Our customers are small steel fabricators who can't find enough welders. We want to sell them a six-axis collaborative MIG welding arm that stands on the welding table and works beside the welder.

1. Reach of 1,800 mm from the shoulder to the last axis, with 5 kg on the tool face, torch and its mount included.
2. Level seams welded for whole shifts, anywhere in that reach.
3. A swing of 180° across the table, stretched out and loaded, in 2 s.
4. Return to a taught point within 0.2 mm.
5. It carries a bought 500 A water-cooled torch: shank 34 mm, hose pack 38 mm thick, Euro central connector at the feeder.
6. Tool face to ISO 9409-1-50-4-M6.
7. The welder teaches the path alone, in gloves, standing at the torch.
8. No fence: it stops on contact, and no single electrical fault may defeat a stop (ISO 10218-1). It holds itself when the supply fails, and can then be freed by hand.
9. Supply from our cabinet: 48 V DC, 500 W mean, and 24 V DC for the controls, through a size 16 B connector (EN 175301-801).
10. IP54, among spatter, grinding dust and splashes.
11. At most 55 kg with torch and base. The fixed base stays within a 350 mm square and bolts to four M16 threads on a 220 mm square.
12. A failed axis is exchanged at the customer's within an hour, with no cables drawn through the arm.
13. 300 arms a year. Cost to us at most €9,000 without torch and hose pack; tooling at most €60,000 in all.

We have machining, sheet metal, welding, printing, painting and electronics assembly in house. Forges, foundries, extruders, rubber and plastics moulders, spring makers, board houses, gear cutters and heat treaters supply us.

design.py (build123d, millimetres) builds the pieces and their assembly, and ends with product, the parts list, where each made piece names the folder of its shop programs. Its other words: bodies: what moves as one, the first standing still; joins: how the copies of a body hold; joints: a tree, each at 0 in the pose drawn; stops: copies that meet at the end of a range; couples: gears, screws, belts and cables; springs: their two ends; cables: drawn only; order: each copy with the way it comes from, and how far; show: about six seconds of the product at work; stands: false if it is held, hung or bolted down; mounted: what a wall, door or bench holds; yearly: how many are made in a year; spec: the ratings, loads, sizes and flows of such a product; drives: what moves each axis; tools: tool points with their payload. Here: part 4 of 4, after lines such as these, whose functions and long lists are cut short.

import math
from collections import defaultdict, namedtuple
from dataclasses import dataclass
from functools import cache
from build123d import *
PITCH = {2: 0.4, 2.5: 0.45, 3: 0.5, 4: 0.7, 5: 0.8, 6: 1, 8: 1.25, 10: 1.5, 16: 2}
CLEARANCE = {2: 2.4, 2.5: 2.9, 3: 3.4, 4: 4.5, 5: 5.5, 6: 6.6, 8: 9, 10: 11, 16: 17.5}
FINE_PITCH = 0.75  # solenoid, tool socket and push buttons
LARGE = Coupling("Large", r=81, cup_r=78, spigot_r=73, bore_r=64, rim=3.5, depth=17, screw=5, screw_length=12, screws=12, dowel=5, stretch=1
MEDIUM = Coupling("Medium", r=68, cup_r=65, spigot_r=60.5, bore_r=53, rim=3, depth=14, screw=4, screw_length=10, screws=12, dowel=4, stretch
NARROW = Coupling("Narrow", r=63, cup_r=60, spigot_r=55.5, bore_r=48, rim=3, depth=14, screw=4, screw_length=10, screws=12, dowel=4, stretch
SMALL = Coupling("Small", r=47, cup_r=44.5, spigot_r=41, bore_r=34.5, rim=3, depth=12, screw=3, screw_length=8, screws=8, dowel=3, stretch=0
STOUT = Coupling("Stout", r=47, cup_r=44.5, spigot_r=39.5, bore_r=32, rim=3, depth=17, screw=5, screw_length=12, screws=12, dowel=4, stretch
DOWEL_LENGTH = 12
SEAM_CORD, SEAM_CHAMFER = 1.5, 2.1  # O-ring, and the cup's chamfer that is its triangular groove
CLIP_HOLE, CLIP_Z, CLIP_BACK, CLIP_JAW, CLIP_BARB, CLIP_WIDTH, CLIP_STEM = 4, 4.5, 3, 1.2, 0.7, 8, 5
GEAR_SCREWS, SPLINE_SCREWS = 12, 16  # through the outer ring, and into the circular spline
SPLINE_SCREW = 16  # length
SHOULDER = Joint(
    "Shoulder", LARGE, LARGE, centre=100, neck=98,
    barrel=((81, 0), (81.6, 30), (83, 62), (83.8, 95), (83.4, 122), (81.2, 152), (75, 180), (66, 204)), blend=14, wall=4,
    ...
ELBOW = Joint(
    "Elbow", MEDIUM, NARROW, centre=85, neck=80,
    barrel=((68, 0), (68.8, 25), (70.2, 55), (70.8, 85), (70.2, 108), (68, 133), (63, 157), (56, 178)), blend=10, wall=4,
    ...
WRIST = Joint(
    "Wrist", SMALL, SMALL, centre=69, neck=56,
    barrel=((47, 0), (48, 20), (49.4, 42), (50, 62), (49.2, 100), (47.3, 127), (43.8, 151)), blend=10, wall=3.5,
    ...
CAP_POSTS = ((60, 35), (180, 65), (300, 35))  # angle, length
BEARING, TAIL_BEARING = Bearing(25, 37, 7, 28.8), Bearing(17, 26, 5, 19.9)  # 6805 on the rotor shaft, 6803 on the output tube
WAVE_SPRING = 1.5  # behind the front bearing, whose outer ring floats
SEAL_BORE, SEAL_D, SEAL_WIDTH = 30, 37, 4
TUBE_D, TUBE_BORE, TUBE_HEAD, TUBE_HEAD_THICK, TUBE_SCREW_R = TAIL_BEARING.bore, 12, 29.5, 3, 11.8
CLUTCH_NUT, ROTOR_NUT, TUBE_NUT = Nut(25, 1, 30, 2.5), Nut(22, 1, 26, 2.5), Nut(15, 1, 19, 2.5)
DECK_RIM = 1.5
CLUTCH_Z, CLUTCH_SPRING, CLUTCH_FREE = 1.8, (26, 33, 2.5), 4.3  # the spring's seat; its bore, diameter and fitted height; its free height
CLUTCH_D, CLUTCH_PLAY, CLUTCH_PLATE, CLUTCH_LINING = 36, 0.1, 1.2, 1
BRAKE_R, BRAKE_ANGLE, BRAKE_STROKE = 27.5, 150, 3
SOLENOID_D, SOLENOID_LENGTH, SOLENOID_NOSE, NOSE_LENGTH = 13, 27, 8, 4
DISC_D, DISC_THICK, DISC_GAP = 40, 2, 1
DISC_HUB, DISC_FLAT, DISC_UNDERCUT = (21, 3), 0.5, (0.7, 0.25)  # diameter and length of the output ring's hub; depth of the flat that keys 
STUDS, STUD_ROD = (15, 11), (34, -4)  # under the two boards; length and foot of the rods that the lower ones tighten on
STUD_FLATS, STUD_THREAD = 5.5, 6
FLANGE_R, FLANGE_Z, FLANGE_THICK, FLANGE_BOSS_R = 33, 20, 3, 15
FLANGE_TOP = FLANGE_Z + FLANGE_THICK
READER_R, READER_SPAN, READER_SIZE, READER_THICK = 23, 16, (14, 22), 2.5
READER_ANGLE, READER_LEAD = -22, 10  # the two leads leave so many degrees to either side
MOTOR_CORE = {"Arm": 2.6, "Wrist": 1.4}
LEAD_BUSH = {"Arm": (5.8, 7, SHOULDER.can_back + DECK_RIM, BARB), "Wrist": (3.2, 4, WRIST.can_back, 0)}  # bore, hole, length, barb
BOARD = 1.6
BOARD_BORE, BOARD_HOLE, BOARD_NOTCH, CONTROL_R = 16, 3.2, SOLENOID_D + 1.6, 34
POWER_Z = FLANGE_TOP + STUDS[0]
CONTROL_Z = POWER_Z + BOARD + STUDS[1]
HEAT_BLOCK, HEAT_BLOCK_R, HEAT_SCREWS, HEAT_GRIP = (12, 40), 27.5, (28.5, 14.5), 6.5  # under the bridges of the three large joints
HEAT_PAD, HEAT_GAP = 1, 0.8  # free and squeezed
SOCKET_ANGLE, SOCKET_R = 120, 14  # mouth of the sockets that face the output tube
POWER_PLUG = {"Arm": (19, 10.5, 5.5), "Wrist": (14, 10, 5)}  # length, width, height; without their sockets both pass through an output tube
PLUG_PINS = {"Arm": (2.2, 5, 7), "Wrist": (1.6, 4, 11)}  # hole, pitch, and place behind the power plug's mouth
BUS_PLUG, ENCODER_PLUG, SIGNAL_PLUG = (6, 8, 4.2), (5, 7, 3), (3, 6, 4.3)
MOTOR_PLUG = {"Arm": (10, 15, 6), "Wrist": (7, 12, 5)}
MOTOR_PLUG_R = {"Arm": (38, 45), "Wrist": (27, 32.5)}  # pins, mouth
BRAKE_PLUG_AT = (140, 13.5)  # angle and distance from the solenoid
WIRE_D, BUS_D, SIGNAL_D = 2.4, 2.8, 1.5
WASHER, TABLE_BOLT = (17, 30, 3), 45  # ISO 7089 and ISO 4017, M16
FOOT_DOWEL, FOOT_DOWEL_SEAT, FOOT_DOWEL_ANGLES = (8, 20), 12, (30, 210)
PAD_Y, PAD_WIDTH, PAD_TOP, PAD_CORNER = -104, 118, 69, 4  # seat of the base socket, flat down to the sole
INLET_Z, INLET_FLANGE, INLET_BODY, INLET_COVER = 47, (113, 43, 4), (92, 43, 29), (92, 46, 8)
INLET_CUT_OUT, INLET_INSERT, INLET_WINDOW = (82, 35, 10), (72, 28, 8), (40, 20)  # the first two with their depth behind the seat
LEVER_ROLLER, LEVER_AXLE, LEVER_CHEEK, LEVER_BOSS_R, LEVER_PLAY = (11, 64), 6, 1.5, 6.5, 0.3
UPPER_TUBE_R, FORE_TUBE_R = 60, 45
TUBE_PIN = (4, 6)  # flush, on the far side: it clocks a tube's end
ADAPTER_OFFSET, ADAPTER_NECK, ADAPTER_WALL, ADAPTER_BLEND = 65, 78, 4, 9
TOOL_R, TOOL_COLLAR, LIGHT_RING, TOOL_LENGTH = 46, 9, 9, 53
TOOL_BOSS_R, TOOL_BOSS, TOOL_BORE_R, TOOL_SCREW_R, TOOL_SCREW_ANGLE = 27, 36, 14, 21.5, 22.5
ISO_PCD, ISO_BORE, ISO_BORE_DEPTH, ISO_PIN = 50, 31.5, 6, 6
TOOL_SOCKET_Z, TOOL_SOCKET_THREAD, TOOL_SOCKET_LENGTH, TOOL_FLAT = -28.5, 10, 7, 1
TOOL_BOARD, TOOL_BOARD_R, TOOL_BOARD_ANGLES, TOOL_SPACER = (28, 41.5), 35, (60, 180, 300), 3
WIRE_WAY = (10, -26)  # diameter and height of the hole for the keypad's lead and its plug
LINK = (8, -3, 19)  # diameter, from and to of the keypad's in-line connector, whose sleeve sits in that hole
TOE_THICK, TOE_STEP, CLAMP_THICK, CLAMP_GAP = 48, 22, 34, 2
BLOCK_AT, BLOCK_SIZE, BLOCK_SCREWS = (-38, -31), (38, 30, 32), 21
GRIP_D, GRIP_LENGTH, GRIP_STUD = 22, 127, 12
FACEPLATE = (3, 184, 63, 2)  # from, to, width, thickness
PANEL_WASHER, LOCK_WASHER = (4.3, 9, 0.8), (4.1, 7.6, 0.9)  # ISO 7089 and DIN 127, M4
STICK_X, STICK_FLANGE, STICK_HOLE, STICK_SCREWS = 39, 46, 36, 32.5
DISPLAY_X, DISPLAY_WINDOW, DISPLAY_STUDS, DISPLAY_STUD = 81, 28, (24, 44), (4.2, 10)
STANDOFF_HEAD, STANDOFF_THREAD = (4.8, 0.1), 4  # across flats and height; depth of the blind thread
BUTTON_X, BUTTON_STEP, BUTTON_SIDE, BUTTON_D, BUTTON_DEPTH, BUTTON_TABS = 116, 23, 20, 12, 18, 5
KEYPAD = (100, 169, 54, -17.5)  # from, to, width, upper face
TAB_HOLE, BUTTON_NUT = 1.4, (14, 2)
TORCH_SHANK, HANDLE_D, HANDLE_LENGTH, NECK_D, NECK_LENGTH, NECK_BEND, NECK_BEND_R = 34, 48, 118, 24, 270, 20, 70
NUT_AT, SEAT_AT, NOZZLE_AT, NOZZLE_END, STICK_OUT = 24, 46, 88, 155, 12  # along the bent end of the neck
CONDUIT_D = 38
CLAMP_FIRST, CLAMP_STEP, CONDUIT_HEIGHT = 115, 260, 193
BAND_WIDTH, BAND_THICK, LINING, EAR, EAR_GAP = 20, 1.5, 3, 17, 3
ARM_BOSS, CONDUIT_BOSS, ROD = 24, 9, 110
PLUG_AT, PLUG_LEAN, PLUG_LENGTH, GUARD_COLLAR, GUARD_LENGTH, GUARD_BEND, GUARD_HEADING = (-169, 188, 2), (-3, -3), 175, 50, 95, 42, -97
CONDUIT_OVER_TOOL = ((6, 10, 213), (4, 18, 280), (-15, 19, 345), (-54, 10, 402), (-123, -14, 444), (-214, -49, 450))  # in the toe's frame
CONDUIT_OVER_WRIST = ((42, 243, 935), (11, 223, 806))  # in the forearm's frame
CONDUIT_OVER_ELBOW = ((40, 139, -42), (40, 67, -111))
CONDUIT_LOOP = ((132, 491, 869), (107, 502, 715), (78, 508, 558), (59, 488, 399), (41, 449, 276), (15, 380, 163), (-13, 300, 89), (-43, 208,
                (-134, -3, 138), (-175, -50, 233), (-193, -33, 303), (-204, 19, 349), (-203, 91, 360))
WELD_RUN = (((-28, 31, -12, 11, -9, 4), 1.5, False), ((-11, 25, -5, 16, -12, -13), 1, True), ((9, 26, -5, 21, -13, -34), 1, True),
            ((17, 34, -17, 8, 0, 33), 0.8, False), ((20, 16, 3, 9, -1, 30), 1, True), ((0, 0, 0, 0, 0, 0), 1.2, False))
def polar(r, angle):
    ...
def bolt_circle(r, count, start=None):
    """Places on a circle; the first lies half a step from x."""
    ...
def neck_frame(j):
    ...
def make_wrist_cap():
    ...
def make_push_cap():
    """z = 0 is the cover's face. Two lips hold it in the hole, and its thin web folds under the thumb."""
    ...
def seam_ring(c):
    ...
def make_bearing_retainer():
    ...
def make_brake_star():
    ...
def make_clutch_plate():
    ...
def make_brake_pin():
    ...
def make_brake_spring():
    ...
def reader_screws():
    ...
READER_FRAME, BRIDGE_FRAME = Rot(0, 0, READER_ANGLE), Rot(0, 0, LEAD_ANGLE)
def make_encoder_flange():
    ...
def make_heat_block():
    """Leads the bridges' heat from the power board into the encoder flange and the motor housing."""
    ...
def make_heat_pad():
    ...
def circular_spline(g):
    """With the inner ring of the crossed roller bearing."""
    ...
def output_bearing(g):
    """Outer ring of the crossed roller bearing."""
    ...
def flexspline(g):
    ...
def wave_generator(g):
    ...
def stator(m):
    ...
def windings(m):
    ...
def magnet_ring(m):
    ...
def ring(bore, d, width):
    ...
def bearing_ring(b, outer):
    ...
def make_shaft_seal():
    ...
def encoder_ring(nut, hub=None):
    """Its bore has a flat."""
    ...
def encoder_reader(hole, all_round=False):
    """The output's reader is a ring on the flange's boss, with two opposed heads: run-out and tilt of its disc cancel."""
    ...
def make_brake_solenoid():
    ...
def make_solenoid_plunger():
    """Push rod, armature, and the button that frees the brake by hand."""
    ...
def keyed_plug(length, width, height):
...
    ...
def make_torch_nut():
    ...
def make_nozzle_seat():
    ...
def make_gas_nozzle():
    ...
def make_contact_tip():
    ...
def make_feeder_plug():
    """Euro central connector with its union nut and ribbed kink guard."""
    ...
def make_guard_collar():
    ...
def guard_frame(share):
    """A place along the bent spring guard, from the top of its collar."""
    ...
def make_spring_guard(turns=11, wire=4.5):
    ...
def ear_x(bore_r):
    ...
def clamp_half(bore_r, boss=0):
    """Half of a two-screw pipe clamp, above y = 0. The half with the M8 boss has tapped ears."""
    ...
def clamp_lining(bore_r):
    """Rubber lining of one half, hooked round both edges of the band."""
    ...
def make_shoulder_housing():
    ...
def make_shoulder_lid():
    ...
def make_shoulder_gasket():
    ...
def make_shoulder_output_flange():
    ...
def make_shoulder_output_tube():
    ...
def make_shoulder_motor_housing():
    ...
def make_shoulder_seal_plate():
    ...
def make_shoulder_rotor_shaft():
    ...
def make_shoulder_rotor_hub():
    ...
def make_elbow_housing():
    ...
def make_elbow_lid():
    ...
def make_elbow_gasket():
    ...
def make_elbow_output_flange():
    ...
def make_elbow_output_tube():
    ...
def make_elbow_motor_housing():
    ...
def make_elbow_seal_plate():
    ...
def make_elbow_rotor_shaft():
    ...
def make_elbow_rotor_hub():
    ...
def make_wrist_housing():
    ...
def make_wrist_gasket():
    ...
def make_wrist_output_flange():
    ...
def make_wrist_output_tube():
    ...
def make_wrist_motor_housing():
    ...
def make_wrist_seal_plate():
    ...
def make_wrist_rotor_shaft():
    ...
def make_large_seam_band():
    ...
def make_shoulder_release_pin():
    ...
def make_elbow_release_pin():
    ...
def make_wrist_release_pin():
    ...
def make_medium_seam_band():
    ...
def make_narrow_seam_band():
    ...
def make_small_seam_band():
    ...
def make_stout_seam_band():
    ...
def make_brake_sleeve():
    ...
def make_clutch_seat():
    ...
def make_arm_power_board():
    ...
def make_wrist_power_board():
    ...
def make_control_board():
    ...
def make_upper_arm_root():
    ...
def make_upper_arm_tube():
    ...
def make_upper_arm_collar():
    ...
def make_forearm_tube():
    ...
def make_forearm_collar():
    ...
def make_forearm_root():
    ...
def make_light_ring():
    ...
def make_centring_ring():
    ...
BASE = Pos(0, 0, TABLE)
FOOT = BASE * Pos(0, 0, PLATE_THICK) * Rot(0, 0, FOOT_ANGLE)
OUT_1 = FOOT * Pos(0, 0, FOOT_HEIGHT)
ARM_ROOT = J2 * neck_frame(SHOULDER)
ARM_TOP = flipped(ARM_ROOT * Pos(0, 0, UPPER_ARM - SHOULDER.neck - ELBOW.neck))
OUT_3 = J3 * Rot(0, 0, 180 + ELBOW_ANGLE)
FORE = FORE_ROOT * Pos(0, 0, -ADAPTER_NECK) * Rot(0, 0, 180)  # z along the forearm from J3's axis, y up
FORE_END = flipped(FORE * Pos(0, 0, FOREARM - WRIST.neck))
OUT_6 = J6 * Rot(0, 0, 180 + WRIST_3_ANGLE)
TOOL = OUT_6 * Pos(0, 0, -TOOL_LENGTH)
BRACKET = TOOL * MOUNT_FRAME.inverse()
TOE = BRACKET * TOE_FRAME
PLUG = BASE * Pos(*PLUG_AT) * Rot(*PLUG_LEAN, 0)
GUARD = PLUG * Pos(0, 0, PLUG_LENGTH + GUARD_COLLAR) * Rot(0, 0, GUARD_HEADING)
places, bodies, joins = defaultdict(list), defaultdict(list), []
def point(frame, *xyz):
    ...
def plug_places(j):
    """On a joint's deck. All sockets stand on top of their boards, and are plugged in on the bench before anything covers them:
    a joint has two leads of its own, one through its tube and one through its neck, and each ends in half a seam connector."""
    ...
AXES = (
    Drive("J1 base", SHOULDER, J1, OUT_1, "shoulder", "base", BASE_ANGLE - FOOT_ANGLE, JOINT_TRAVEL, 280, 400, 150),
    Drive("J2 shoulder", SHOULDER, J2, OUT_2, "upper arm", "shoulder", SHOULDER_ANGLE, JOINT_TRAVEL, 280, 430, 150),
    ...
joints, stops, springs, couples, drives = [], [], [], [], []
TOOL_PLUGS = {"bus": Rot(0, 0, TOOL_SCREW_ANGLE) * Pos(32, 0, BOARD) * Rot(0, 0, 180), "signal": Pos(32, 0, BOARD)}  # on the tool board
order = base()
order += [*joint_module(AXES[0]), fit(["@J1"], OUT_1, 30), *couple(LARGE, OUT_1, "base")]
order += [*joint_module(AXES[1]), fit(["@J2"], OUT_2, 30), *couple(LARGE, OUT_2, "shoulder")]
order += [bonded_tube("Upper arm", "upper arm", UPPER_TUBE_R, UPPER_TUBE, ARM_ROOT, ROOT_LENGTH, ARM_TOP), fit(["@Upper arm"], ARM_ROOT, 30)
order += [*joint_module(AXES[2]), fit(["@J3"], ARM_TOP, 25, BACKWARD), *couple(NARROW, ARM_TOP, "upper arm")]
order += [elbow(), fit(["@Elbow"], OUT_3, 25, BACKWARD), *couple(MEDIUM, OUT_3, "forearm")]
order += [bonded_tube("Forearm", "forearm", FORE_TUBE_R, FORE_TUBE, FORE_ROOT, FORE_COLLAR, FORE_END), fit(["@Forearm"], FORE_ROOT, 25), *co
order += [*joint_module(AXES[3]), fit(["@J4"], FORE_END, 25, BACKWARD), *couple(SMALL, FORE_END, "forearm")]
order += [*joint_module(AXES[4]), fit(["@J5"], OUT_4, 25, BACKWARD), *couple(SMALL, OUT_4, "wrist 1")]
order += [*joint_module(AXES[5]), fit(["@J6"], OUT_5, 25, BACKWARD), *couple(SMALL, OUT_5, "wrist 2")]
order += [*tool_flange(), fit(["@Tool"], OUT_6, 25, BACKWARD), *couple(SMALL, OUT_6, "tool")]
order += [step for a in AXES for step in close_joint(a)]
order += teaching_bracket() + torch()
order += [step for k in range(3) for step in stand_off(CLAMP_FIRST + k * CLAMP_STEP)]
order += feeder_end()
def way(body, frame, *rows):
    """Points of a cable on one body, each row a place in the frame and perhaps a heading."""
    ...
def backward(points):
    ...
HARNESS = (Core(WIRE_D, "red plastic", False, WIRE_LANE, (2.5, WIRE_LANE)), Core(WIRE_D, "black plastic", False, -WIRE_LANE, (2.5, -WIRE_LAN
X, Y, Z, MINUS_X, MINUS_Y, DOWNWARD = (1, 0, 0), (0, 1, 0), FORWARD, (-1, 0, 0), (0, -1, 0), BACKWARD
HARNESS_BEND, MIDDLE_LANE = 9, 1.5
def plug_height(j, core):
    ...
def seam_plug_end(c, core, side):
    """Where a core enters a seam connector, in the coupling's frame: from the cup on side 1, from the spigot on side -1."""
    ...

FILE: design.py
def service_loop(c, frame, body, core):
    """From a seam connector half round the spigot's bore, and up the axis into the cup: the slack for mating it."""
    (x, r, z), u, low = seam_plug_end(c, core, 1), core.lane - MIDDLE_LANE, c.floor - TUBE_HEAD_THICK - HARNESS_BEND
    return way(body, frame, (x, r, z, X), (r, x, z, MINUS_Y), (r, -HARNESS_BEND, z, MINUS_Y), (c.plug_r / 2, -HARNESS_BEND - c.plug_r / 2 - u, low, MINUS_X),
               (-u, -HARNESS_BEND, low, Y), (-u, 0, low + HARNESS_BEND, Z))


def through_tube(a, core):
    """From the seam connector under the output flange to the socket that faces the tube."""
    j, (u, v), z, bend = a.joint, core.bore, plug_height(a.joint, core), 3.1 * core.d
    return (service_loop(j.output, a.output, a.turning, core) + way(a.turning, a.output, (MIDDLE_LANE - core.lane, 0, j.output.floor + 4, Z))
            + way(a.fixed, a.housing * Rot(0, 0, SOCKET_ANGLE), (u, v, z - bend, Z), (u + bend, v, z, X), (SOCKET_R, v, z, X)))


def to_neck(a, core):
    """From the socket that faces the neck, down beside the motor, and in an S to the seam connector in the neck's spigot."""
    j, y, z = a.joint, core.lane, plug_height(a.joint, core)
    mouth = (CONTROL_R if core.bus else j.board_r) - 3
    start = [(mouth, y, z, X)] if mouth < j.run_r - HARNESS_BEND else []
    end = (neck_frame(j) * Pos(seam_plug_end(j.neck_end, core, -1))).position
    top = Vector(j.run_r, y, end.Z + 0.55 * j.neck_end.bore_r)
    chord = (end - top).normalized()
    across = Vector(Z) - 2 * chord.Z * chord
    return way(a.fixed, a.housing, *start, (j.run_r - HARNESS_BEND, y, z, X), (j.run_r, y, z - HARNESS_BEND, DOWNWARD), (*top, DOWNWARD),
               (*(top + end) / 2, tuple(across)), (*end, DOWNWARD))

def harness(core):
    """One core of each lead: of the base socket, of the two arms, and of the joints. Only the bus passes J6."""
    u, (x, r, z) = core.lane - MIDDLE_LANE, seam_plug_end(LARGE, core, -1)
    inlet = (way("base", FOOT, (-u, PAD_Y + INLET_INSERT[2], INLET_Z, Y), (-u, -55, INLET_Z, Y))
             + way("base", OUT_1, (-40 - u, 26, z - 4, Y), (x, r, z, X)))
    upper_arm = service_loop(LARGE, ARM_ROOT, "upper arm", core) + backward(service_loop(NARROW, ARM_TOP, "upper arm", core))
    forearm = (way("forearm", OUT_3, (*seam_plug_end(MEDIUM, core, -1), MINUS_X), (-35 - u, 20, -30, DOWNWARD), (0, 0, -ADAPTER_OFFSET - u, X), (ADAPTER_NECK, 0, -ADAPTER_OFFSET - u, X))
               + backward(service_loop(SMALL, FORE_END, "forearm", core)))
    links = [inlet, upper_arm, forearm, *[to_neck(a, core) for a in AXES], *[through_tube(a, core) for a in (AXES if core.bus else AXES[:-1])]]
    return [{"d": core.d, "finish": core.finish, "through": link} for link in links]


def leads(a):
    """Motor and both encoders, up round the boards' rims to their sockets; the solenoid's lead arches over to its own."""
    j, deck, sockets, inward = a.joint, a.housing * Pos(0, 0, a.joint.deck), plug_places(a.joint), (-1, 0, 0)
    d, pitch, mouth = MOTOR_CORE[j.boards], PLUG_PINS[j.boards][1], MOTOR_PLUG_R[j.boards][1]
    coil_end, z, bend = j.stack + (j.motor.stack + j.motor.length) / 2 - j.deck, POWER_Z + BOARD + MOTOR_PLUG[j.boards][2] / 2, 3.2 * d
    cores = []
    for k in (-1, 0, 1):  # they lie in a triangle in the bush
        u, v = polar(0.6 * d, 180 - 120 * k)
        rows = [(j.lead_r + u, v, height, Z) for height in (coil_end, DECK_RIM + 1 if j.lid_r else FLANGE_Z - 3)]
        cores.append(way(a.fixed, deck * BRIDGE_FRAME, *rows, (mouth + bend, k * pitch, z - bend, Z), (mouth, k * pitch, z, inward)))
    signals, bend, z = [], 3.2 * SIGNAL_D, CONTROL_Z + BOARD + ENCODER_PLUG[2] / 2
    start, mouth = (READER_R + READER_SIZE[0] / 2) / math.cos(math.radians(READER_LEAD)), CONTROL_R - 2
    rise = max(j.board_r + 2, mouth + bend)
    for side, height in ((1, FLANGE_Z - READER_THICK / 2), (-1, FLANGE_TOP + READER_THICK / 2)):
        signals.append(way(a.fixed, deck * READER_FRAME * Rot(0, 0, side * READER_LEAD), (start, 0, height, X), (rise, 0, height + rise - start, Z), (rise, 0, z - rise + mouth, Z), (mouth, 0, z, inward)))
    z = SIGNAL_PLUG[2] + bend
    signals.append(way(a.fixed, deck * sockets["brake"][0], (SOLENOID_D / 2 - BRAKE_PLUG_AT[1], 0, z, X), (-bend, 0, z, X), (0, 0, z - bend, DOWNWARD)))
    return [{"d": d, "finish": "orange plastic", "through": core} for core in cores] + [{"d": SIGNAL_D, "finish": "grey plastic", "through": lead} for lead in signals]


def tool_cables():
    """The bus ends on the tool board, and a link of its own goes on to the keypad; short leads reach tool socket, joystick and display."""
    bus, lane, hole, z = HARNESS[2], 1.7, OUT_6 * Rot(0, 0, -TOOL_SCREW_ANGLE), TOOL_BOARD_Z - BOARD - BUS_PLUG[2] / 2
    mouth, low, keypad_z, back = KEYPAD[0] + 1, WIRE_WAY[1] - 3.3, KEYPAD[3] - BOARD - BUS_PLUG[2] / 2, TOOL_R - TOOL_FLAT - TOOL_SOCKET_LENGTH
    plug_r, inward, (end_x, end_y, end_z) = TOOL_PLUGS["signal"].position.X, MINUS_X, seam_plug_end(SMALL, bus, -1)
    main = (way("tool", hole, (plug_r, lane, z, inward), (10, lane, z, inward), (0, lane, z + 10, Z))
            + way("tool", OUT_6, (end_x, lane, end_z, MINUS_X), (end_x - (end_y - lane) / 2, (end_y + lane) / 2, end_z, Y), (end_x, end_y, end_z, X)))
    link = (way("tool", hole, (plug_r, -lane, z, inward), (12, -lane, z, inward), (0, 0, z - 12, DOWNWARD)) + way("tool", TOOL, (0, 0, 9, DOWNWARD))
            + way("tool", BRACKET, (-28.6, 0, low, X), (-22, 0, low, X), (LINK[1], 0, WIRE_WAY[1], X)))
    keypad = way("tool", BRACKET, (LINK[2], 0, WIRE_WAY[1], X), (STICK_X + 8, 18, low, X), (STICK_X + 20, 0, low, MINUS_Y), (STICK_X + 32, -18, low, X), (mouth, 0, keypad_z, X))
    coil = [(*polar(plug_r, angle), TOOL_SOCKET_Z + angle / 100, (*polar(1, angle + 90), 0)) for angle in range(15, 346, 55)]
    socket = way("tool", OUT_6, (back, 0, TOOL_SOCKET_Z, inward), *coil, (plug_r, 0, TOOL_BOARD_Z - BOARD - SIGNAL_PLUG[2], Z))
    stick = way("tool", BRACKET, (STICK_X + 13, -11, -16, X), (mouth, -11, keypad_z, X))
    display = way("tool", BRACKET, (DISPLAY_X, 11, FACEPLATE[3] - DISPLAY_STUD[1] - BOARD, DOWNWARD), (mouth, 11, keypad_z, X))
    return [{"d": BUS_D, "finish": bus.finish, "through": lead} for lead in (main, link, keypad)] + [{"d": 1.8, "finish": "grey plastic", "through": lead} for lead in (socket, stick, display)]


def hose_pack():
    """Corrugated conduit with current cable, wire liner, gas and water hoses; and the wire at the tip."""
    clamps = [(0, CONDUIT_HEIGHT, CLAMP_FIRST + k * CLAMP_STEP + dz, DOWNWARD) for k in (2, 1, 0) for dz in (BAND_WIDTH / 2, -BAND_WIDTH / 2)]
    through = (way("tool", TOE, (0, 0, 90, Z), (0, 0, HANDLE_LENGTH + 10, Z), *CONDUIT_OVER_TOOL) + way("forearm", FORE, *CONDUIT_OVER_WRIST, *clamps, *CONDUIT_OVER_ELBOW)
               + way("base", BASE, *CONDUIT_LOOP) + [row for share in (1, 0.5, 0) for row in way("feeder plug", GUARD * guard_frame(share), (0, 0, 0, DOWNWARD))] + way("feeder plug", PLUG, (0, 0, PLUG_LENGTH, DOWNWARD)))
    wire = way("tool", TOE * TIP_FRAME, (0, 0, NOZZLE_END - 2, Z), (0, 0, NOZZLE_END + STICK_OUT, Z))
    return [{"d": CONDUIT_D, "finish": "black plastic", "through": through}, {"d": 1, "finish": "copper", "through": wire}]


# ================================================================ The product
BLACK, SILVER, STEEL = "#1b1b1d paint", "aluminium", "steel"
ALUMINIUM, CASTING = "aluminium 6061-T6", "aluminium A356"
pieces = {}
# Every screw, nut, stud and rod that clamps metal, and the grip, goes in with medium thread lock. The gears' screws are 12.9, and are tightened crosswise:
# into the castings with 8, 4 and 1.8 N m, which their threads bear as cast, and by which friction carries over twice each joint's peak torque.


def made(kind, material, finish, **more):
    pieces[kind] = {"folder": kind.lower().replace(" ", "_"), "material": material, "finish": finish, **more}


def bought(kind, name, finish=None, material=None, grams=None, threads=None):
    said = {"bought": name, "finish": finish, "material": material, "grams": grams, "threads": threads}
    pieces[kind] = {word: value for word, value in said.items() if value}


def thread(male, d, start, end, at=(0, 0), pitch=None):
    return {"male": male, "d": d, "pitch": pitch or PITCH[d], "from": [*at, start], "to": [*at, end]}


for j in (SHOULDER, ELBOW, WRIST):
    size, g, m = j.name, j.gear, j.motor
    made(f"{size} housing", CASTING, BLACK)
    made(f"{size} lid" if j.lid_r else "Wrist cap", "ABS", "#1b1b1d plastic")  # printed beside the push cap: hold the arm up first, it falls once freed
    made(f"{size} gasket", "foam", "black rubber")  # closed-cell EPDM, self-adhesive on one side
    for kind in ("output flange", "motor housing", "seal plate", "output tube", "release pin"):
        made(f"{size} {kind}", ALUMINIUM, SILVER)
    made(f"{size} rotor shaft", "alloy steel 42CrMo4", STEEL)
    if j.lid_r:
        made(f"{size} rotor hub", "steel C45", STEEL)
    gear = f"strain wave reducer size {g.size}, high torque, hat type with {'hollow shaft and ' if g.hollow else ''}crossed roller output bearing, ratio {g.ratio}"
    bought(f"{size} circular spline", gear, STEEL, "bearing steel 100Cr6", g.grams[0], [thread(False, g.screw, 0, 10, at) for at in bolt_circle(g.spline_pcd / 2, SPLINE_SCREWS)])
    for kind, grams in zip(("crossed roller bearing", "flexspline", "wave generator"), g.grams[1:]):
        bought(f"{size} {kind}", gear, STEEL, "bearing steel 100Cr6", grams)
    motor = f"frameless torque motor {m.d} x {m.stack}, bore {m.bore}, {m.torque} N m, 48 V, stator and rotor"
    bought(f"{size} stator", motor, "dark grey paint", "electrical steel M270-35A", m.grams[0])
    bought(f"{size} stator windings", motor, "copper", "copper", m.grams[1])
    bought(f"{size} rotor", motor, "nickel", "steel C45", m.grams[2])
    turns, force, _ = j.clutch
    bought(f"{size} clutch spring", "nested wave spring {} x {}, ".format(*CLUTCH_SPRING) + f"{turns}-ply, free height {CLUTCH_FREE}, {force} N at {CLUTCH_SPRING[2]}", STEEL, "stainless spring steel 301", 1.1 * turns)
    bought(f"{size} gear screw", f"ISO4762 M{g.screw}x{g.screw_length}")
    bought(f"{size} spline screw", f"ISO4762 M{g.screw}x{SPLINE_SCREW}")
for c in (LARGE, MEDIUM, NARROW, STOUT, SMALL):
    made(f"{c.name} seam band", "rubber NBR", "black rubber")
    bought(f"{c.name} seam O-ring", f"ORING {2 * c.spigot_r - 1:g}x{SEAM_CORD}")
    bought(f"Coupling screw M{c.screw}", f"ISO10642 M{c.screw}x{c.screw_length}")
for d in (3, 4, 5, ISO_PIN):
    bought(f"Dowel {d}", f"ISO2338 {d}x{DOWEL_LENGTH}")

made("Push cap", "rubber NBR", "yellow plastic")
made("Bearing retainer", "stainless steel 304", STEEL)
made("Clutch seat", "steel C45", STEEL)
made("Clutch plate", "stainless spring steel 301", STEEL)
made("Brake star", "steel C45", STEEL)
made("Brake pin", "alloy steel 42CrMo4", STEEL)
made("Brake sleeve", "phosphor bronze", "bronze")
made("Brake spring", "stainless steel 304", STEEL)
made("Encoder flange", ALUMINIUM, SILVER)
made("Heat block", ALUMINIUM, SILVER)
for kind in ("Arm power board", "Wrist power board", "Control board", "Tool board", "Keypad board"):
    made(kind, "FR4", "green plastic")
made("Base plate", ALUMINIUM, "black paint")
for kind in ("Foot", "Upper arm root", "Elbow adapter"):
    made(kind, CASTING, BLACK)
for kind in ("Upper arm tube", "Upper arm collar", "Forearm root", "Forearm tube", "Forearm collar"):
    made(kind, ALUMINIUM, BLACK)
for kind in ("Tool adapter", "Tool flange", "Centring ring", "Teaching bracket", "Clamp cap"):
    made(kind, ALUMINIUM, SILVER)
made("Grip block", ALUMINIUM, SILVER, threads=[thread(False, 8, BLOCK_SIZE[2] / 2, BLOCK_SIZE[2] / 2 - GRIP_STUD - 2, (0, -BLOCK_SIZE[1] / 2))])
made("Grip", ALUMINIUM, SILVER, threads=[thread(True, 8, -2.5, -GRIP_STUD)])
made("Light ring", "acrylic", "#dfe6ea plastic")
made("Light ring gasket", "silicone", "#dfe6ea plastic")
made("Faceplate", "stainless steel 304", "stainless steel")
made("Faceplate gasket", "foam", "black rubber")  # closed-cell EPDM
made("Display pane", "PC", "clear")
made("Insulating sleeve", "phenolic laminate", "black plastic")

bought("Rotor bearing inner ring", "BEARING 6805")  # 2RS, greased for life
bought("Rotor bearing outer ring", "BEARING 6805")
bought("Tube bearing inner ring", "BEARING 6803")
bought("Tube bearing outer ring", "BEARING 6803")
bought("Wave spring", "wave spring washer 31 x 36.5 for a 37 bore, free height 3, 90 N at 1.5", STEEL, "spring steel", 1)
bought("Shaft seal", f"radial shaft seal {SEAL_BORE} x {SEAL_D} x {SEAL_WIDTH}, NBR", "black rubber", "rubber NBR", 3)
bought("Rotor encoder disc", f"absolute magnetic encoder ring {DISC_D}, bore {ROTOR_NUT.d} with flat, 17 bit", "dark grey plastic", "stainless steel 430", 13)
bought("Output encoder disc", f"absolute magnetic encoder ring {DISC_D} with hub, bore {TUBE_NUT.d} with flat, 19 bit", "dark grey plastic", "stainless steel 430", 18)
bought("Rotor encoder reader", "absolute encoder read head, 17 bit, SPI, 3.3 V", "black plastic", "PBT-GF30", 2, [thread(False, 2, 0, READER_THICK, at) for at in reader_screws()])
bought("Output encoder reader", "absolute encoder ring board with two opposed read heads, 19 bit, SPI, 3.3 V", "black plastic", "PBT-GF30", 4)
bought("Clutch lining", f"dry friction lining {CLUTCH_D} x {BEARING.bore + 2 * CLUTCH_PLAY} x {CLUTCH_LINING}, organic, friction 0.35", "#5a4632 plastic", "bakelite", 1)
for kind, n, grams in (("Clutch nut", CLUTCH_NUT, 6), ("Rotor disc nut", ROTOR_NUT, 4.5), ("Output disc nut", TUBE_NUT, 2.9)):
    bought(kind, f"hex lock nut M{n.d}x{n.pitch}, {n.flats} across flats, {n.height} high", "nickel", "brass C360", grams, [thread(False, n.d, 0, n.height, pitch=n.pitch)])
SOLENOID = f"tubular push solenoid {SOLENOID_D} x {SOLENOID_LENGTH}, 24 V 4 W continuous, stroke {BRAKE_STROKE}; 1.7 N at the start on a 48 V pulse, 4 N held on 24 V"
bought("Solenoid plunger", SOLENOID, STEEL, "mild steel S235", 4)
bought("Brake solenoid", SOLENOID, "zinc steel", "mild steel S235", 22, [thread(True, SOLENOID_NOSE, 0, -NOSE_LENGTH, pitch=FINE_PITCH)])
bought("Arm lead bush", "nylon snap bush for a 7 hole", "black plastic", "PA6", 0.1)
bought("Wrist lead bush", "nylon push-in bush for a 4 hole", "black plastic", "PA6", 0.06)
bought("Harness grip", "slit rubber grommet for a 16 hole, 1.6 panel, three cores", "black rubber", "rubber EPDM", 1)
bought("Keypad lead seal", "slit rubber sealing plug for a 12 hole, one 2.8 cable", "black rubber", "rubber EPDM", 1.3)
bought("Heat pad", "thermal gap pad {} x {} x {}, insulating, 5 W/mK".format(*HEAT_BLOCK, HEAT_PAD), "#8fa3b8 plastic", "silicone", 1.4)
bought("Encoder flange rod", f"ROD M3x{STUD_ROD[0]}")
bought("Power board stud", f"brass hexagon spacer M3, {STUDS[0]} long, tapped through", "brass", "brass C360", 2.5, [thread(False, 3, 0, STUDS[0])])
for kind, length in (("Control board stud", STUDS[1]), ("Cap post 35", 35), ("Cap post 65", 65)):
    bought(kind, f"brass hexagon spacer stud M3, {length} long", "brass", "brass C360", round(0.2 * length + 0.2, 1),
           [thread(True, 3, 0, -STUD_THREAD), thread(False, 3, length, length - STUD_THREAD - 2)])
bought("Arm power plug", "keyed two-pole board socket with plug, 15 A, 30 A peak", "yellow plastic", "PA6", 3)
bought("Wrist power plug", "keyed two-pole board socket with plug, 15 A", "yellow plastic", "PA6", 2)
bought("Arm motor plug", "keyed three-pole board socket with plug, 30 A, 60 A peak", "yellow plastic", "PA6", 3)
bought("Wrist motor plug", "keyed three-pole board socket with plug, 10 A", "yellow plastic", "PA6", 2)
bought("Seam connector", "keyed latching in-line connector, 2 poles 15 A, 30 A peak, and 4 signal poles", "yellow plastic", "PA6", 4)
bought("Connector clip", f"nylon push-mount clip for a {CLIP_HOLE} hole", "black plastic", "PA6", 0.6)
bought("Keypad connector", f"moulded in-line connector, 4 poles 2 A, IP67, with soft sleeve for a {WIRE_WAY[0]} hole", "black rubber", "TPE", 3)
bought("Bus plug", "latching signal socket with plug, side entry, 2 A", "white plastic", "PA6", 0.5)
bought("Encoder plug", "latching five-pole signal socket with plug, side entry, 1 A", "white plastic", "PA6", 0.3)
bought("Signal plug", "latching signal socket with plug, top entry, 1 A", "white plastic", "PA6", 0.3)
bought("Stacking header", f"board-to-board header with socket, 2 x 8, pitch 1.27, {STUDS[1]} high", "black plastic", "PBT-GF30", 1)
bought("Reader screw", "ISO4762 M2x8")
bought("Retainer screw", "ISO4762 M2.5x6")
bought("Output tube screw", "ISO4762 M2.5x6")
bought("Heat block screw", "ISO4762 M3x12")
bought("Tube pin", "ISO2338 {}x{}".format(*TUBE_PIN), BLACK)
bought("Board screw", "ISO7045 M3x6")
bought("Cap screw", "ISO7045 M3x8")  # self-sealing, with an O-ring in a groove under the head
bought("Faceplate screw, thread lock", "ISO7045 M4x10")  # bought with its two washers captive
bought("Faceplate washer", "ISO7089 M4")
bought("Faceplate lock washer", "spring lock washer M4, DIN 127 B, {} x {} x {}".format(*LOCK_WASHER), "stainless steel", "stainless spring steel 301", 0.2)
bought("Display screw", "ISO7045 M3x5")
bought("Joystick screw", "ISO7045 M3x10", "blackened steel")
bought("Joystick nut", "ISO10511 M3")
bought("Table bolt", f"ISO4017 M16x{TABLE_BOLT}", "zinc steel")
bought("Table washer", "ISO7089 M16", "blackened steel")
bought("Foot screw", "ISO4762 M10x35", "blackened steel")
bought("Foot dowel", "ISO2338 {}x{}".format(*FOOT_DOWEL))
INLET = "heavy-duty bulkhead connector size 16 B with locking lever, cover and flange gasket, 2 poles 40 A, 8 signal poles and earth on its case, IP65"
bought("Base socket", INLET, "black paint", "aluminium A380", 210)
bought("Base socket lever", INLET, "black paint", "stainless steel 304", 35)
bought("Base socket roller", INLET, "stainless steel", "stainless steel 304", 32)
bought("Base socket cover", INLET, "black plastic", "PA6", 25)
bought("Base socket screw", "ISO4762 M4x12")
bought("Tool board spacer", "brass spacer 2.7 x 5 x 3", "brass", "brass C360", 0.4)
bought("Tool board screw", "ISO4762 M2.5x10")
bought("Tool flange screw", "ISO4762 M5x20")
bought("Tool socket", "M8 panel socket, 8 poles, 1.5 A", "nickel", "brass C360", 4, [thread(True, TOOL_SOCKET_THREAD, 0, -TOOL_SOCKET_LENGTH, pitch=FINE_PITCH)])
bought("Bracket screw", "ISO4762 M6x30")
bought("Grip block screw", "ISO4762 M5x16")
bought("Clamp screw", "ISO4762 M5x20", "blackened steel")
bought("Display standoff", f"self-clinching standoff M3 x {DISPLAY_STUD[1]}, blind, hardened stainless", "stainless steel", "stainless steel 420", 0.7,
       [thread(False, 3, DISPLAY_STUD[1], DISPLAY_STUD[1] - STANDOFF_THREAD)])
bought("Display", "colour display module 1.5 inch, 240 x 240, SPI, 3.3 V", "#3f78c8 plastic", "PC", 12)
bought("Joystick", "three-axis Hall joystick with button and panel seal, 3.3 V, IP65", "black rubber", "PA6", 95)
bought("Push button", "stainless push button with solder pins, M12, momentary, 2 A, with panel O-ring, IP65", "stainless steel", "stainless steel 304", 6, [thread(True, BUTTON_D, 0, -12, pitch=FINE_PITCH)])
bought("Push button nut", "nut M12 x 0.75 of the push button", "nickel", "brass C360", 1, [thread(False, BUTTON_D, 0, BUTTON_NUT[1], pitch=FINE_PITCH)])
bought("Torch handle", "machine torch body with hose pack, MIG, 500 A, water-cooled", "black plastic", "PA6-GF30", 420, [thread(False, NECK_D, -CLAMP_THICK - 3, 0, pitch=1.5)])
SWAN_NECK = "swan neck 20 degrees with tip and nozzle, MIG, 500 A, water-cooled"
bought("Torch neck", SWAN_NECK, "black paint", "brass C360", 480, [thread(True, NECK_D, 0, -CLAMP_THICK, pitch=1.5)])
bought("Torch nut", SWAN_NECK, "black plastic", "bakelite", 15)
bought("Nozzle seat", SWAN_NECK, "#4a3a30 paint", "brass C360", 130)
bought("Contact tip", SWAN_NECK, "copper", "copper", 15)
bought("Gas nozzle", SWAN_NECK, "#8c7060 paint", "copper", 75)
for size, bore_r, boss, colour in (("Arm", FORE_TUBE_R, ARM_BOSS, "black rubber"), ("Conduit", CONDUIT_D / 2, CONDUIT_BOSS, "#a4a6a8 plastic")):
    clamp, top = f"lined two-screw pipe clamp {2 * bore_r:g} with M8 boss", bore_r + LINING + BAND_THICK
    ears = [{"male": False, "d": 6, "pitch": 1, "from": [side * ear_x(bore_r), EAR_GAP, 0], "to": [side * ear_x(bore_r), EAR_GAP + 2 * BAND_THICK, 0]} for side in (-1, 1)]
    bought(f"{size} clamp saddle", clamp, "zinc steel", "mild steel S235", round(1.3 * bore_r + boss), ears + [{"male": False, "d": 8, "pitch": 1.25, "from": [0, top + boss, 0], "to": [0, top, 0]}])
    bought(f"{size} clamp strap", clamp, "zinc steel", "mild steel S235", round(1.2 * bore_r))
    bought(f"{size} clamp lining", clamp, colour, "rubber EPDM", round(0.3 * bore_r))
bought("Pipe clamp screw", "ISO7045 M6x30")
bought("Stand-off rod", f"ROD M8x{ROD}")  # 8.8
bought("Stand-off nut", "ISO4032 M8")
FEEDER_END = "Euro central connector with kink guard, 500 A, water-cooled"
bought("Feeder plug", FEEDER_END, "black plastic", "PA6-GF30", 380)
bought("Guard collar", FEEDER_END, "#55524f plastic", "PA6-GF30", 45)
bought("Spring guard", FEEDER_END, STEEL, "spring steel", 180)

if __name__ == "__main__":
    assembly = Compound(children=[
        *[place * make_base_plate() for place in places["Base plate"]],  # Base plate
        *[place * make_foot() for place in places["Foot"]],  # Foot
        *[place * make_shoulder_housing() for place in places["Shoulder housing"]],  # Shoulder housing
        *[place * make_shoulder_lid() for place in places["Shoulder lid"]],  # Shoulder lid
        *[place * make_shoulder_gasket() for place in places["Shoulder gasket"]],  # Shoulder gasket
        *[place * make_shoulder_output_flange() for place in places["Shoulder output flange"]],  # Shoulder output flange
        *[place * make_shoulder_output_tube() for place in places["Shoulder output tube"]],  # Shoulder output tube
        *[place * make_shoulder_motor_housing() for place in places["Shoulder motor housing"]],  # Shoulder motor housing
        *[place * make_shoulder_seal_plate() for place in places["Shoulder seal plate"]],  # Shoulder seal plate
        *[place * make_shoulder_rotor_shaft() for place in places["Shoulder rotor shaft"]],  # Shoulder rotor shaft
        *[place * make_shoulder_rotor_hub() for place in places["Shoulder rotor hub"]],  # Shoulder rotor hub
        *[place * make_elbow_housing() for place in places["Elbow housing"]],  # Elbow housing
        *[place * make_elbow_lid() for place in places["Elbow lid"]],  # Elbow lid
        *[place * make_elbow_gasket() for place in places["Elbow gasket"]],  # Elbow gasket
        *[place * make_elbow_output_flange() for place in places["Elbow output flange"]],  # Elbow output flange
        *[place * make_elbow_output_tube() for place in places["Elbow output tube"]],  # Elbow output tube
        *[place * make_elbow_motor_housing() for place in places["Elbow motor housing"]],  # Elbow motor housing
        *[place * make_elbow_seal_plate() for place in places["Elbow seal plate"]],  # Elbow seal plate
        *[place * make_elbow_rotor_shaft() for place in places["Elbow rotor shaft"]],  # Elbow rotor shaft
        *[place * make_elbow_rotor_hub() for place in places["Elbow rotor hub"]],  # Elbow rotor hub
        *[place * make_wrist_housing() for place in places["Wrist housing"]],  # Wrist housing
        *[place * make_wrist_gasket() for place in places["Wrist gasket"]],  # Wrist gasket
        *[place * make_wrist_output_flange() for place in places["Wrist output flange"]],  # Wrist output flange
        *[place * make_wrist_output_tube() for place in places["Wrist output tube"]],  # Wrist output tube
        *[place * make_wrist_motor_housing() for place in places["Wrist motor housing"]],  # Wrist motor housing
        *[place * make_wrist_seal_plate() for place in places["Wrist seal plate"]],  # Wrist seal plate
        *[place * make_wrist_rotor_shaft() for place in places["Wrist rotor shaft"]],  # Wrist rotor shaft
        *[place * make_large_seam_band() for place in places["Large seam band"]],  # Large seam band
        *[place * make_medium_seam_band() for place in places["Medium seam band"]],  # Medium seam band
        *[place * make_narrow_seam_band() for place in places["Narrow seam band"]],  # Narrow seam band
        *[place * make_stout_seam_band() for place in places["Stout seam band"]],  # Stout seam band
        *[place * make_small_seam_band() for place in places["Small seam band"]],  # Small seam band
        *[place * make_brake_pin() for place in places["Brake pin"]],  # Brake pin
        *[place * make_brake_sleeve() for place in places["Brake sleeve"]],  # Brake sleeve
        *[place * make_bearing_retainer() for place in places["Bearing retainer"]],  # Bearing retainer
        *[place * make_clutch_seat() for place in places["Clutch seat"]],  # Clutch seat
        *[place * make_clutch_plate() for place in places["Clutch plate"]],  # Clutch plate
        *[place * make_heat_block() for place in places["Heat block"]],  # Heat block
        *[place * make_arm_power_board() for place in places["Arm power board"]],  # Arm power board
        *[place * make_wrist_power_board() for place in places["Wrist power board"]],  # Wrist power board
        *[place * make_control_board() for place in places["Control board"]],  # Control board
        *[place * make_upper_arm_root() for place in places["Upper arm root"]],  # Upper arm root
        *[place * make_upper_arm_tube() for place in places["Upper arm tube"]],  # Upper arm tube
        *[place * make_upper_arm_collar() for place in places["Upper arm collar"]],  # Upper arm collar
        *[place * make_forearm_root() for place in places["Forearm root"]],  # Forearm root
        *[place * make_forearm_tube() for place in places["Forearm tube"]],  # Forearm tube
        *[place * make_forearm_collar() for place in places["Forearm collar"]],  # Forearm collar
        *[place * make_light_ring() for place in places["Light ring"]],  # Light ring
        *[place * make_light_ring_gasket() for place in places["Light ring gasket"]],  # Light ring gasket
        *[place * make_centring_ring() for place in places["Centring ring"]],  # Centring ring
        *[place * make_grip() for place in places["Grip"]],  # Grip
        *[place * make_wrist_cap() for place in places["Wrist cap"]],  # Wrist cap
        *[place * make_push_cap() for place in places["Push cap"]],  # Push cap
        *[place * make_shoulder_release_pin() for place in places["Shoulder release pin"]],  # Shoulder release pin
        *[place * make_elbow_release_pin() for place in places["Elbow release pin"]],  # Elbow release pin
        *[place * make_wrist_release_pin() for place in places["Wrist release pin"]],  # Wrist release pin
        *[place * make_brake_star() for place in places["Brake star"]],  # Brake star
        *[place * make_brake_spring() for place in places["Brake spring"]],  # Brake spring
        *[place * make_encoder_flange() for place in places["Encoder flange"]],  # Encoder flange
        *[place * make_elbow_adapter() for place in places["Elbow adapter"]],  # Elbow adapter
        *[place * make_tool_adapter() for place in places["Tool adapter"]],  # Tool adapter
        *[place * make_tool_flange() for place in places["Tool flange"]],  # Tool flange
        *[place * make_tool_board() for place in places["Tool board"]],  # Tool board
        *[place * make_teaching_bracket() for place in places["Teaching bracket"]],  # Teaching bracket
        *[place * make_faceplate() for place in places["Faceplate"]],  # Faceplate
        *[place * make_faceplate_gasket() for place in places["Faceplate gasket"]],  # Faceplate gasket
        *[place * make_display_pane() for place in places["Display pane"]],  # Display pane
        *[place * make_keypad_board() for place in places["Keypad board"]],  # Keypad board
        *[place * make_clamp_cap() for place in places["Clamp cap"]],  # Clamp cap
        *[place * make_insulating_sleeve() for place in places["Insulating sleeve"]],  # Insulating sleeve
        *[place * make_grip_block() for place in places["Grip block"]],  # Grip block
        *[place * make_shaft_seal() for place in places["Shaft seal"]],  # Shaft seal
        *[place * make_brake_solenoid() for place in places["Brake solenoid"]],  # Brake solenoid
        *[place * make_solenoid_plunger() for place in places["Solenoid plunger"]],  # Solenoid plunger
        *[place * lead_bush(*LEAD_BUSH["Arm"]) for place in places["Arm lead bush"]],  # Arm lead bush
        *[place * lead_bush(*LEAD_BUSH["Wrist"]) for place in places["Wrist lead bush"]],  # Wrist lead bush
        *[place * make_heat_pad() for place in places["Heat pad"]],  # Heat pad
        *[place * make_harness_grip() for place in places["Harness grip"]],  # Harness grip
        *[place * make_keypad_lead_seal() for place in places["Keypad lead seal"]],  # Keypad lead seal
        *[place * seam_ring(LARGE) for place in places["Large seam O-ring"]],  # Large seam O-ring
        *[place * seam_ring(MEDIUM) for place in places["Medium seam O-ring"]],  # Medium seam O-ring
        *[place * seam_ring(NARROW) for place in places["Narrow seam O-ring"]],  # Narrow seam O-ring
        *[place * seam_ring(STOUT) for place in places["Stout seam O-ring"]],  # Stout seam O-ring
        *[place * seam_ring(SMALL) for place in places["Small seam O-ring"]],  # Small seam O-ring
        *[place * ring(*CLUTCH_SPRING) for place in places["Shoulder clutch spring"]],  # Shoulder clutch spring
        *[place * ring(*CLUTCH_SPRING) for place in places["Elbow clutch spring"]],  # Elbow clutch spring
        *[place * ring(*CLUTCH_SPRING) for place in places["Wrist clutch spring"]],  # Wrist clutch spring
        *[place * ring(BEARING.bore + 2 * CLUTCH_PLAY, CLUTCH_D, CLUTCH_LINING) for place in places["Clutch lining"]],  # Clutch lining
        *[place * lock_nut(CLUTCH_NUT) for place in places["Clutch nut"]],  # Clutch nut
        *[place * lock_nut(ROTOR_NUT) for place in places["Rotor disc nut"]],  # Rotor disc nut
        *[place * lock_nut(TUBE_NUT) for place in places["Output disc nut"]],  # Output disc nut
        *[place * make_seam_connector() for place in places["Seam connector"]],  # Seam connector
        *[place * make_connector_clip() for place in places["Connector clip"]],  # Connector clip
        *[place * make_keypad_connector() for place in places["Keypad connector"]],  # Keypad connector
        *[place * make_stacking_header() for place in places["Stacking header"]],  # Stacking header
        *[place * make_base_socket() for place in places["Base socket"]],  # Base socket
        *[place * make_base_socket_cover() for place in places["Base socket cover"]],  # Base socket cover
        *[place * make_base_socket_lever() for place in places["Base socket lever"]],  # Base socket lever
        *[place * ring(LEVER_AXLE, *LEVER_ROLLER) for place in places["Base socket roller"]],  # Base socket roller
        *[place * make_tool_socket() for place in places["Tool socket"]],  # Tool socket
        *[place * make_joystick() for place in places["Joystick"]],  # Joystick

        *[place * make_display() for place in places["Display"]],  # Display
        *[place * make_push_button() for place in places["Push button"]],  # Push button
        *[place * make_torch_handle() for place in places["Torch handle"]],  # Torch handle
        *[place * make_torch_neck() for place in places["Torch neck"]],  # Torch neck
        *[place * make_torch_nut() for place in places["Torch nut"]],  # Torch nut
        *[place * make_nozzle_seat() for place in places["Nozzle seat"]],  # Nozzle seat
        *[place * make_contact_tip() for place in places["Contact tip"]],  # Contact tip
        *[place * make_gas_nozzle() for place in places["Gas nozzle"]],  # Gas nozzle
        *[place * make_feeder_plug() for place in places["Feeder plug"]],  # Feeder plug
        *[place * make_guard_collar() for place in places["Guard collar"]],  # Guard collar
        *[place * make_spring_guard() for place in places["Spring guard"]],  # Spring guard
        *[place * circular_spline(SHOULDER.gear) for place in places["Shoulder circular spline"]],  # Shoulder circular spline
        *[place * output_bearing(SHOULDER.gear) for place in places["Shoulder crossed roller bearing"]],  # Shoulder crossed roller bearing
        *[place * flexspline(SHOULDER.gear) for place in places["Shoulder flexspline"]],  # Shoulder flexspline
        *[place * wave_generator(SHOULDER.gear) for place in places["Shoulder wave generator"]],  # Shoulder wave generator
        *[place * stator(SHOULDER.motor) for place in places["Shoulder stator"]],  # Shoulder stator
        *[place * windings(SHOULDER.motor) for place in places["Shoulder stator windings"]],  # Shoulder stator windings
        *[place * magnet_ring(SHOULDER.motor) for place in places["Shoulder rotor"]],  # Shoulder rotor
        *[place * cap_screw(SHOULDER.gear.screw, SHOULDER.gear.screw_length) for place in places["Shoulder gear screw"]],  # Shoulder gear screw
        *[place * cap_screw(SHOULDER.gear.screw, SPLINE_SCREW) for place in places["Shoulder spline screw"]],  # Shoulder spline screw
        *[place * circular_spline(ELBOW.gear) for place in places["Elbow circular spline"]],  # Elbow circular spline
        *[place * output_bearing(ELBOW.gear) for place in places["Elbow crossed roller bearing"]],  # Elbow crossed roller bearing
        *[place * flexspline(ELBOW.gear) for place in places["Elbow flexspline"]],  # Elbow flexspline
        *[place * wave_generator(ELBOW.gear) for place in places["Elbow wave generator"]],  # Elbow wave generator
        *[place * stator(ELBOW.motor) for place in places["Elbow stator"]],  # Elbow stator
        *[place * windings(ELBOW.motor) for place in places["Elbow stator windings"]],  # Elbow stator windings
        *[place * magnet_ring(ELBOW.motor) for place in places["Elbow rotor"]],  # Elbow rotor
        *[place * cap_screw(ELBOW.gear.screw, ELBOW.gear.screw_length) for place in places["Elbow gear screw"]],  # Elbow gear screw
        *[place * cap_screw(ELBOW.gear.screw, SPLINE_SCREW) for place in places["Elbow spline screw"]],  # Elbow spline screw
        *[place * circular_spline(WRIST.gear) for place in places["Wrist circular spline"]],  # Wrist circular spline
        *[place * output_bearing(WRIST.gear) for place in places["Wrist crossed roller bearing"]],  # Wrist crossed roller bearing
        *[place * flexspline(WRIST.gear) for place in places["Wrist flexspline"]],  # Wrist flexspline
        *[place * wave_generator(WRIST.gear) for place in places["Wrist wave generator"]],  # Wrist wave generator
        *[place * stator(WRIST.motor) for place in places["Wrist stator"]],  # Wrist stator
        *[place * windings(WRIST.motor) for place in places["Wrist stator windings"]],  # Wrist stator windings
        *[place * magnet_ring(WRIST.motor) for place in places["Wrist rotor"]],  # Wrist rotor
        *[place * cap_screw(WRIST.gear.screw, WRIST.gear.screw_length) for place in places["Wrist gear screw"]],  # Wrist gear screw
        *[place * cap_screw(WRIST.gear.screw, SPLINE_SCREW) for place in places["Wrist spline screw"]],  # Wrist spline screw
        *[place * sunk_screw(LARGE.screw, LARGE.screw_length) for place in places["Coupling screw M5"]],  # Coupling screw M5
        *[place * sunk_screw(MEDIUM.screw, MEDIUM.screw_length) for place in places["Coupling screw M4"]],  # Coupling screw M4
        *[place * sunk_screw(SMALL.screw, SMALL.screw_length) for place in places["Coupling screw M3"]],  # Coupling screw M3
        *[place * dowel(3, DOWEL_LENGTH) for place in places["Dowel 3"]],  # Dowel 3
        *[place * dowel(4, DOWEL_LENGTH) for place in places["Dowel 4"]],  # Dowel 4
        *[place * dowel(5, DOWEL_LENGTH) for place in places["Dowel 5"]],  # Dowel 5
        *[place * dowel(6, DOWEL_LENGTH) for place in places["Dowel 6"]],  # Dowel 6
        *[place * dowel(*TUBE_PIN) for place in places["Tube pin"]],  # Tube pin
        *[place * bearing_ring(BEARING, False) for place in places["Rotor bearing inner ring"]],  # Rotor bearing inner ring
        *[place * bearing_ring(BEARING, True) for place in places["Rotor bearing outer ring"]],  # Rotor bearing outer ring
        *[place * bearing_ring(TAIL_BEARING, False) for place in places["Tube bearing inner ring"]],  # Tube bearing inner ring
        *[place * bearing_ring(TAIL_BEARING, True) for place in places["Tube bearing outer ring"]],  # Tube bearing outer ring
        *[place * ring(31, BEARING.d - 0.5, WAVE_SPRING) for place in places["Wave spring"]],  # Wave spring
        *[place * encoder_ring(ROTOR_NUT) for place in places["Rotor encoder disc"]],  # Rotor encoder disc
        *[place * encoder_ring(TUBE_NUT, DISC_HUB) for place in places["Output encoder disc"]],  # Output encoder disc
        *[place * encoder_reader(2) for place in places["Rotor encoder reader"]],  # Rotor encoder reader
        *[place * encoder_reader(CLEARANCE[2], True) for place in places["Output encoder reader"]],  # Output encoder reader
        *[place * threaded_rod(3, STUD_ROD[0]) for place in places["Encoder flange rod"]],  # Encoder flange rod
        *[place * hexagon(STUD_FLATS, STUDS[0], 3) for place in places["Power board stud"]],  # Power board stud
        *[place * stud(STUDS[1]) for place in places["Control board stud"]],  # Control board stud
        *[place * stud(CAP_POSTS[0][1]) for place in places["Cap post 35"]],  # Cap post 35
        *[place * stud(CAP_POSTS[1][1]) for place in places["Cap post 65"]],  # Cap post 65
        *[place * keyed_plug(*POWER_PLUG["Arm"]) for place in places["Arm power plug"]],  # Arm power plug
        *[place * keyed_plug(*POWER_PLUG["Wrist"]) for place in places["Wrist power plug"]],  # Wrist power plug
        *[place * keyed_plug(*BUS_PLUG) for place in places["Bus plug"]],  # Bus plug
        *[place * keyed_plug(*MOTOR_PLUG["Arm"]) for place in places["Arm motor plug"]],  # Arm motor plug
        *[place * keyed_plug(*MOTOR_PLUG["Wrist"]) for place in places["Wrist motor plug"]],  # Wrist motor plug
        *[place * keyed_plug(*ENCODER_PLUG) for place in places["Encoder plug"]],  # Encoder plug
        *[place * upright_plug(*SIGNAL_PLUG) for place in places["Signal plug"]],  # Signal plug
        *[place * cap_screw(2, 8) for place in places["Reader screw"]],  # Reader screw
        *[place * cap_screw(2.5, 6) for place in places["Retainer screw"]],  # Retainer screw
        *[place * cap_screw(2.5, 6) for place in places["Output tube screw"]],  # Output tube screw
        *[place * cap_screw(3, 12) for place in places["Heat block screw"]],  # Heat block screw
        *[place * pan_screw(3, 6) for place in places["Board screw"]],  # Board screw
        *[place * pan_screw(3, 8) for place in places["Cap screw"]],  # Cap screw
        *[place * pan_screw(4, 10) for place in places["Faceplate screw, thread lock"]],  # Faceplate screw, thread lock
        *[place * ring(*PANEL_WASHER) for place in places["Faceplate washer"]],  # Faceplate washer
        *[place * make_lock_washer() for place in places["Faceplate lock washer"]],  # Faceplate lock washer
        *[place * pan_screw(3, 5) for place in places["Display screw"]],  # Display screw
        *[place * pan_screw(3, 10) for place in places["Joystick screw"]],  # Joystick screw
        *[place * hexagon(5.5, 4, 3) for place in places["Joystick nut"]],  # Joystick nut
        *[place * hexagon(24, 10, shank=(16, TABLE_BOLT)) for place in places["Table bolt"]],  # Table bolt
        *[place * ring(*WASHER) for place in places["Table washer"]],  # Table washer
        *[place * cap_screw(10, 35) for place in places["Foot screw"]],  # Foot screw
        *[place * dowel(*FOOT_DOWEL) for place in places["Foot dowel"]],  # Foot dowel
        *[place * cap_screw(4, 12) for place in places["Base socket screw"]],  # Base socket screw
        *[place * ring(2.7, 5, TOOL_SPACER) for place in places["Tool board spacer"]],  # Tool board spacer
        *[place * cap_screw(2.5, 10) for place in places["Tool board screw"]],  # Tool board screw
        *[place * cap_screw(5, 20) for place in places["Tool flange screw"]],  # Tool flange screw
        *[place * cap_screw(6, 30) for place in places["Bracket screw"]],  # Bracket screw
        *[place * cap_screw(5, 16) for place in places["Grip block screw"]],  # Grip block screw
        *[place * cap_screw(5, 20) for place in places["Clamp screw"]],  # Clamp screw
        *[place * make_display_standoff() for place in places["Display standoff"]],  # Display standoff
        *[place * hexagon(*BUTTON_NUT, BUTTON_D) for place in places["Push button nut"]],  # Push button nut
        *[place * clamp_half(FORE_TUBE_R, ARM_BOSS) for place in places["Arm clamp saddle"]],  # Arm clamp saddle
        *[place * clamp_half(FORE_TUBE_R) for place in places["Arm clamp strap"]],  # Arm clamp strap
        *[place * clamp_lining(FORE_TUBE_R) for place in places["Arm clamp lining"]],  # Arm clamp lining
        *[place * clamp_half(CONDUIT_D / 2, CONDUIT_BOSS) for place in places["Conduit clamp saddle"]],  # Conduit clamp saddle
        *[place * clamp_half(CONDUIT_D / 2) for place in places["Conduit clamp strap"]],  # Conduit clamp strap
        *[place * clamp_lining(CONDUIT_D / 2) for place in places["Conduit clamp lining"]],  # Conduit clamp lining
        *[place * pan_screw(6, 30) for place in places["Pipe clamp screw"]],  # Pipe clamp screw
        *[place * threaded_rod(8, ROD) for place in places["Stand-off rod"]],  # Stand-off rod
        *[place * hexagon(13, 6.8, 8) for place in places["Stand-off nut"]],  # Stand-off nut
    ])

product = {
    "name": "Six-axis collaborative MIG welding arm",
    "yearly": 300,
    "pieces": pieces,
    "bodies": {"base": bodies["base"], **bodies},
    "joins": joins,
    "joints": joints,
    "stops": stops,
    "springs": springs,
    "couples": couples,
    "drives": drives,
    # The rated 5 kg include the 3 kg of bracket and torch; here the 5 kg come on top of these
    "tools": [{"on": "Tool flange-1", "at": point(TOOL, 0, 0, 0), "payload_kg": 5}],
    # Supply, from the cabinet through the base socket; the returns of the two rails meet only in the cabinet:
    #   48 V motor rail, 10 A, 30 A peak, with its slow 15 A fuse and its braking resistor in the cabinet: red and black cores, from
    #   power board to power board. The stop buttons on pendant and cabinet ramp the drives down and open the cabinet's
    #   contactors in this rail's plus; the bridges go dead, the solenoids drop, and the brake pins rise.
    #   24 V logic rail, fused at 2 A, with the CAN pair: violet cable, from control board to control board, and to the tool board, which
    #   ends the bus. Its return core passes the joints untouched and serves only the tool; the joints' logic returns by the black core.
    #   Both rails part at a seam connector on either side of each joint, so that a joint is changed with its lid shut.
    #   Earth: through the socket's case and screws to foot and plate. The torch is insulated from the arm.
    # Each motor (rated 24, 15 and 4 A, peak 36, 22 and 6 A in shoulder, elbow and wrist): three-phase bridge of its power board, orange cores.
    # Each control board has two channels, each with its own supply, encoder and CAN transceiver. The controller commutates from the rotor's
    #   absolute encoder. The monitor reads the output's encoder, the phase currents and the bridge's temperature; unless it permits,
    #   the gate drivers have no supply and the solenoid no return.
    # Each brake solenoid: two low-side switches in series on its power board, grey lead; the motor first lifts the star off the pin, then a
    #   0.1 s pulse pushes the pin clear, and 50 % duty, the coil's rated 24 V, holds it: with 4 N cold and 2.3 N at 100 C, against the spring's 1.5 N.
    #   Without power, the plunger's button frees the joint by hand, pressed through the push cap in the lid.
    # Both encoders: grey leads to the control board. The orange cores are threaded before their plug's housing goes on.
    # Light ring and M8 tool socket: tool board. Buttons, joystick and display: keypad board, on a fused RS-485 link from the tool board.
    # Welding current, wire, gas and water: hose pack, from the feeder's Euro socket; their passages in the bought torch aren't drawn
    "cables": [cable for core in HARNESS for cable in harness(core)] + [cable for a in AXES for cable in leads(a)] + tool_cables() + hose_pack(),
    "order": order,
    "show": [{"move": {f"{a.name[:2]} brake": -BRAKE_STROKE for a in AXES}, "seconds": 0.2},
             *[{"move": {a.name: angle for a, angle in zip(AXES, pose)}, "seconds": seconds, "steady": arc} for pose, seconds, arc in WELD_RUN],
             {"move": {f"{a.name[:2]} brake": 0 for a in AXES}, "seconds": 0.2}],
    "stands": False,
    "mounted": ["Base plate-1"] + [f"Table bolt-{k + 1}" for k in range(4)],
    # The mass is an estimate: arm 36.5 kg, plate 6, bracket, torch and clamps 4.5.
    "spec": {"grams": 47000, "volts": 48, "watts": 500, "ip": 54},
}
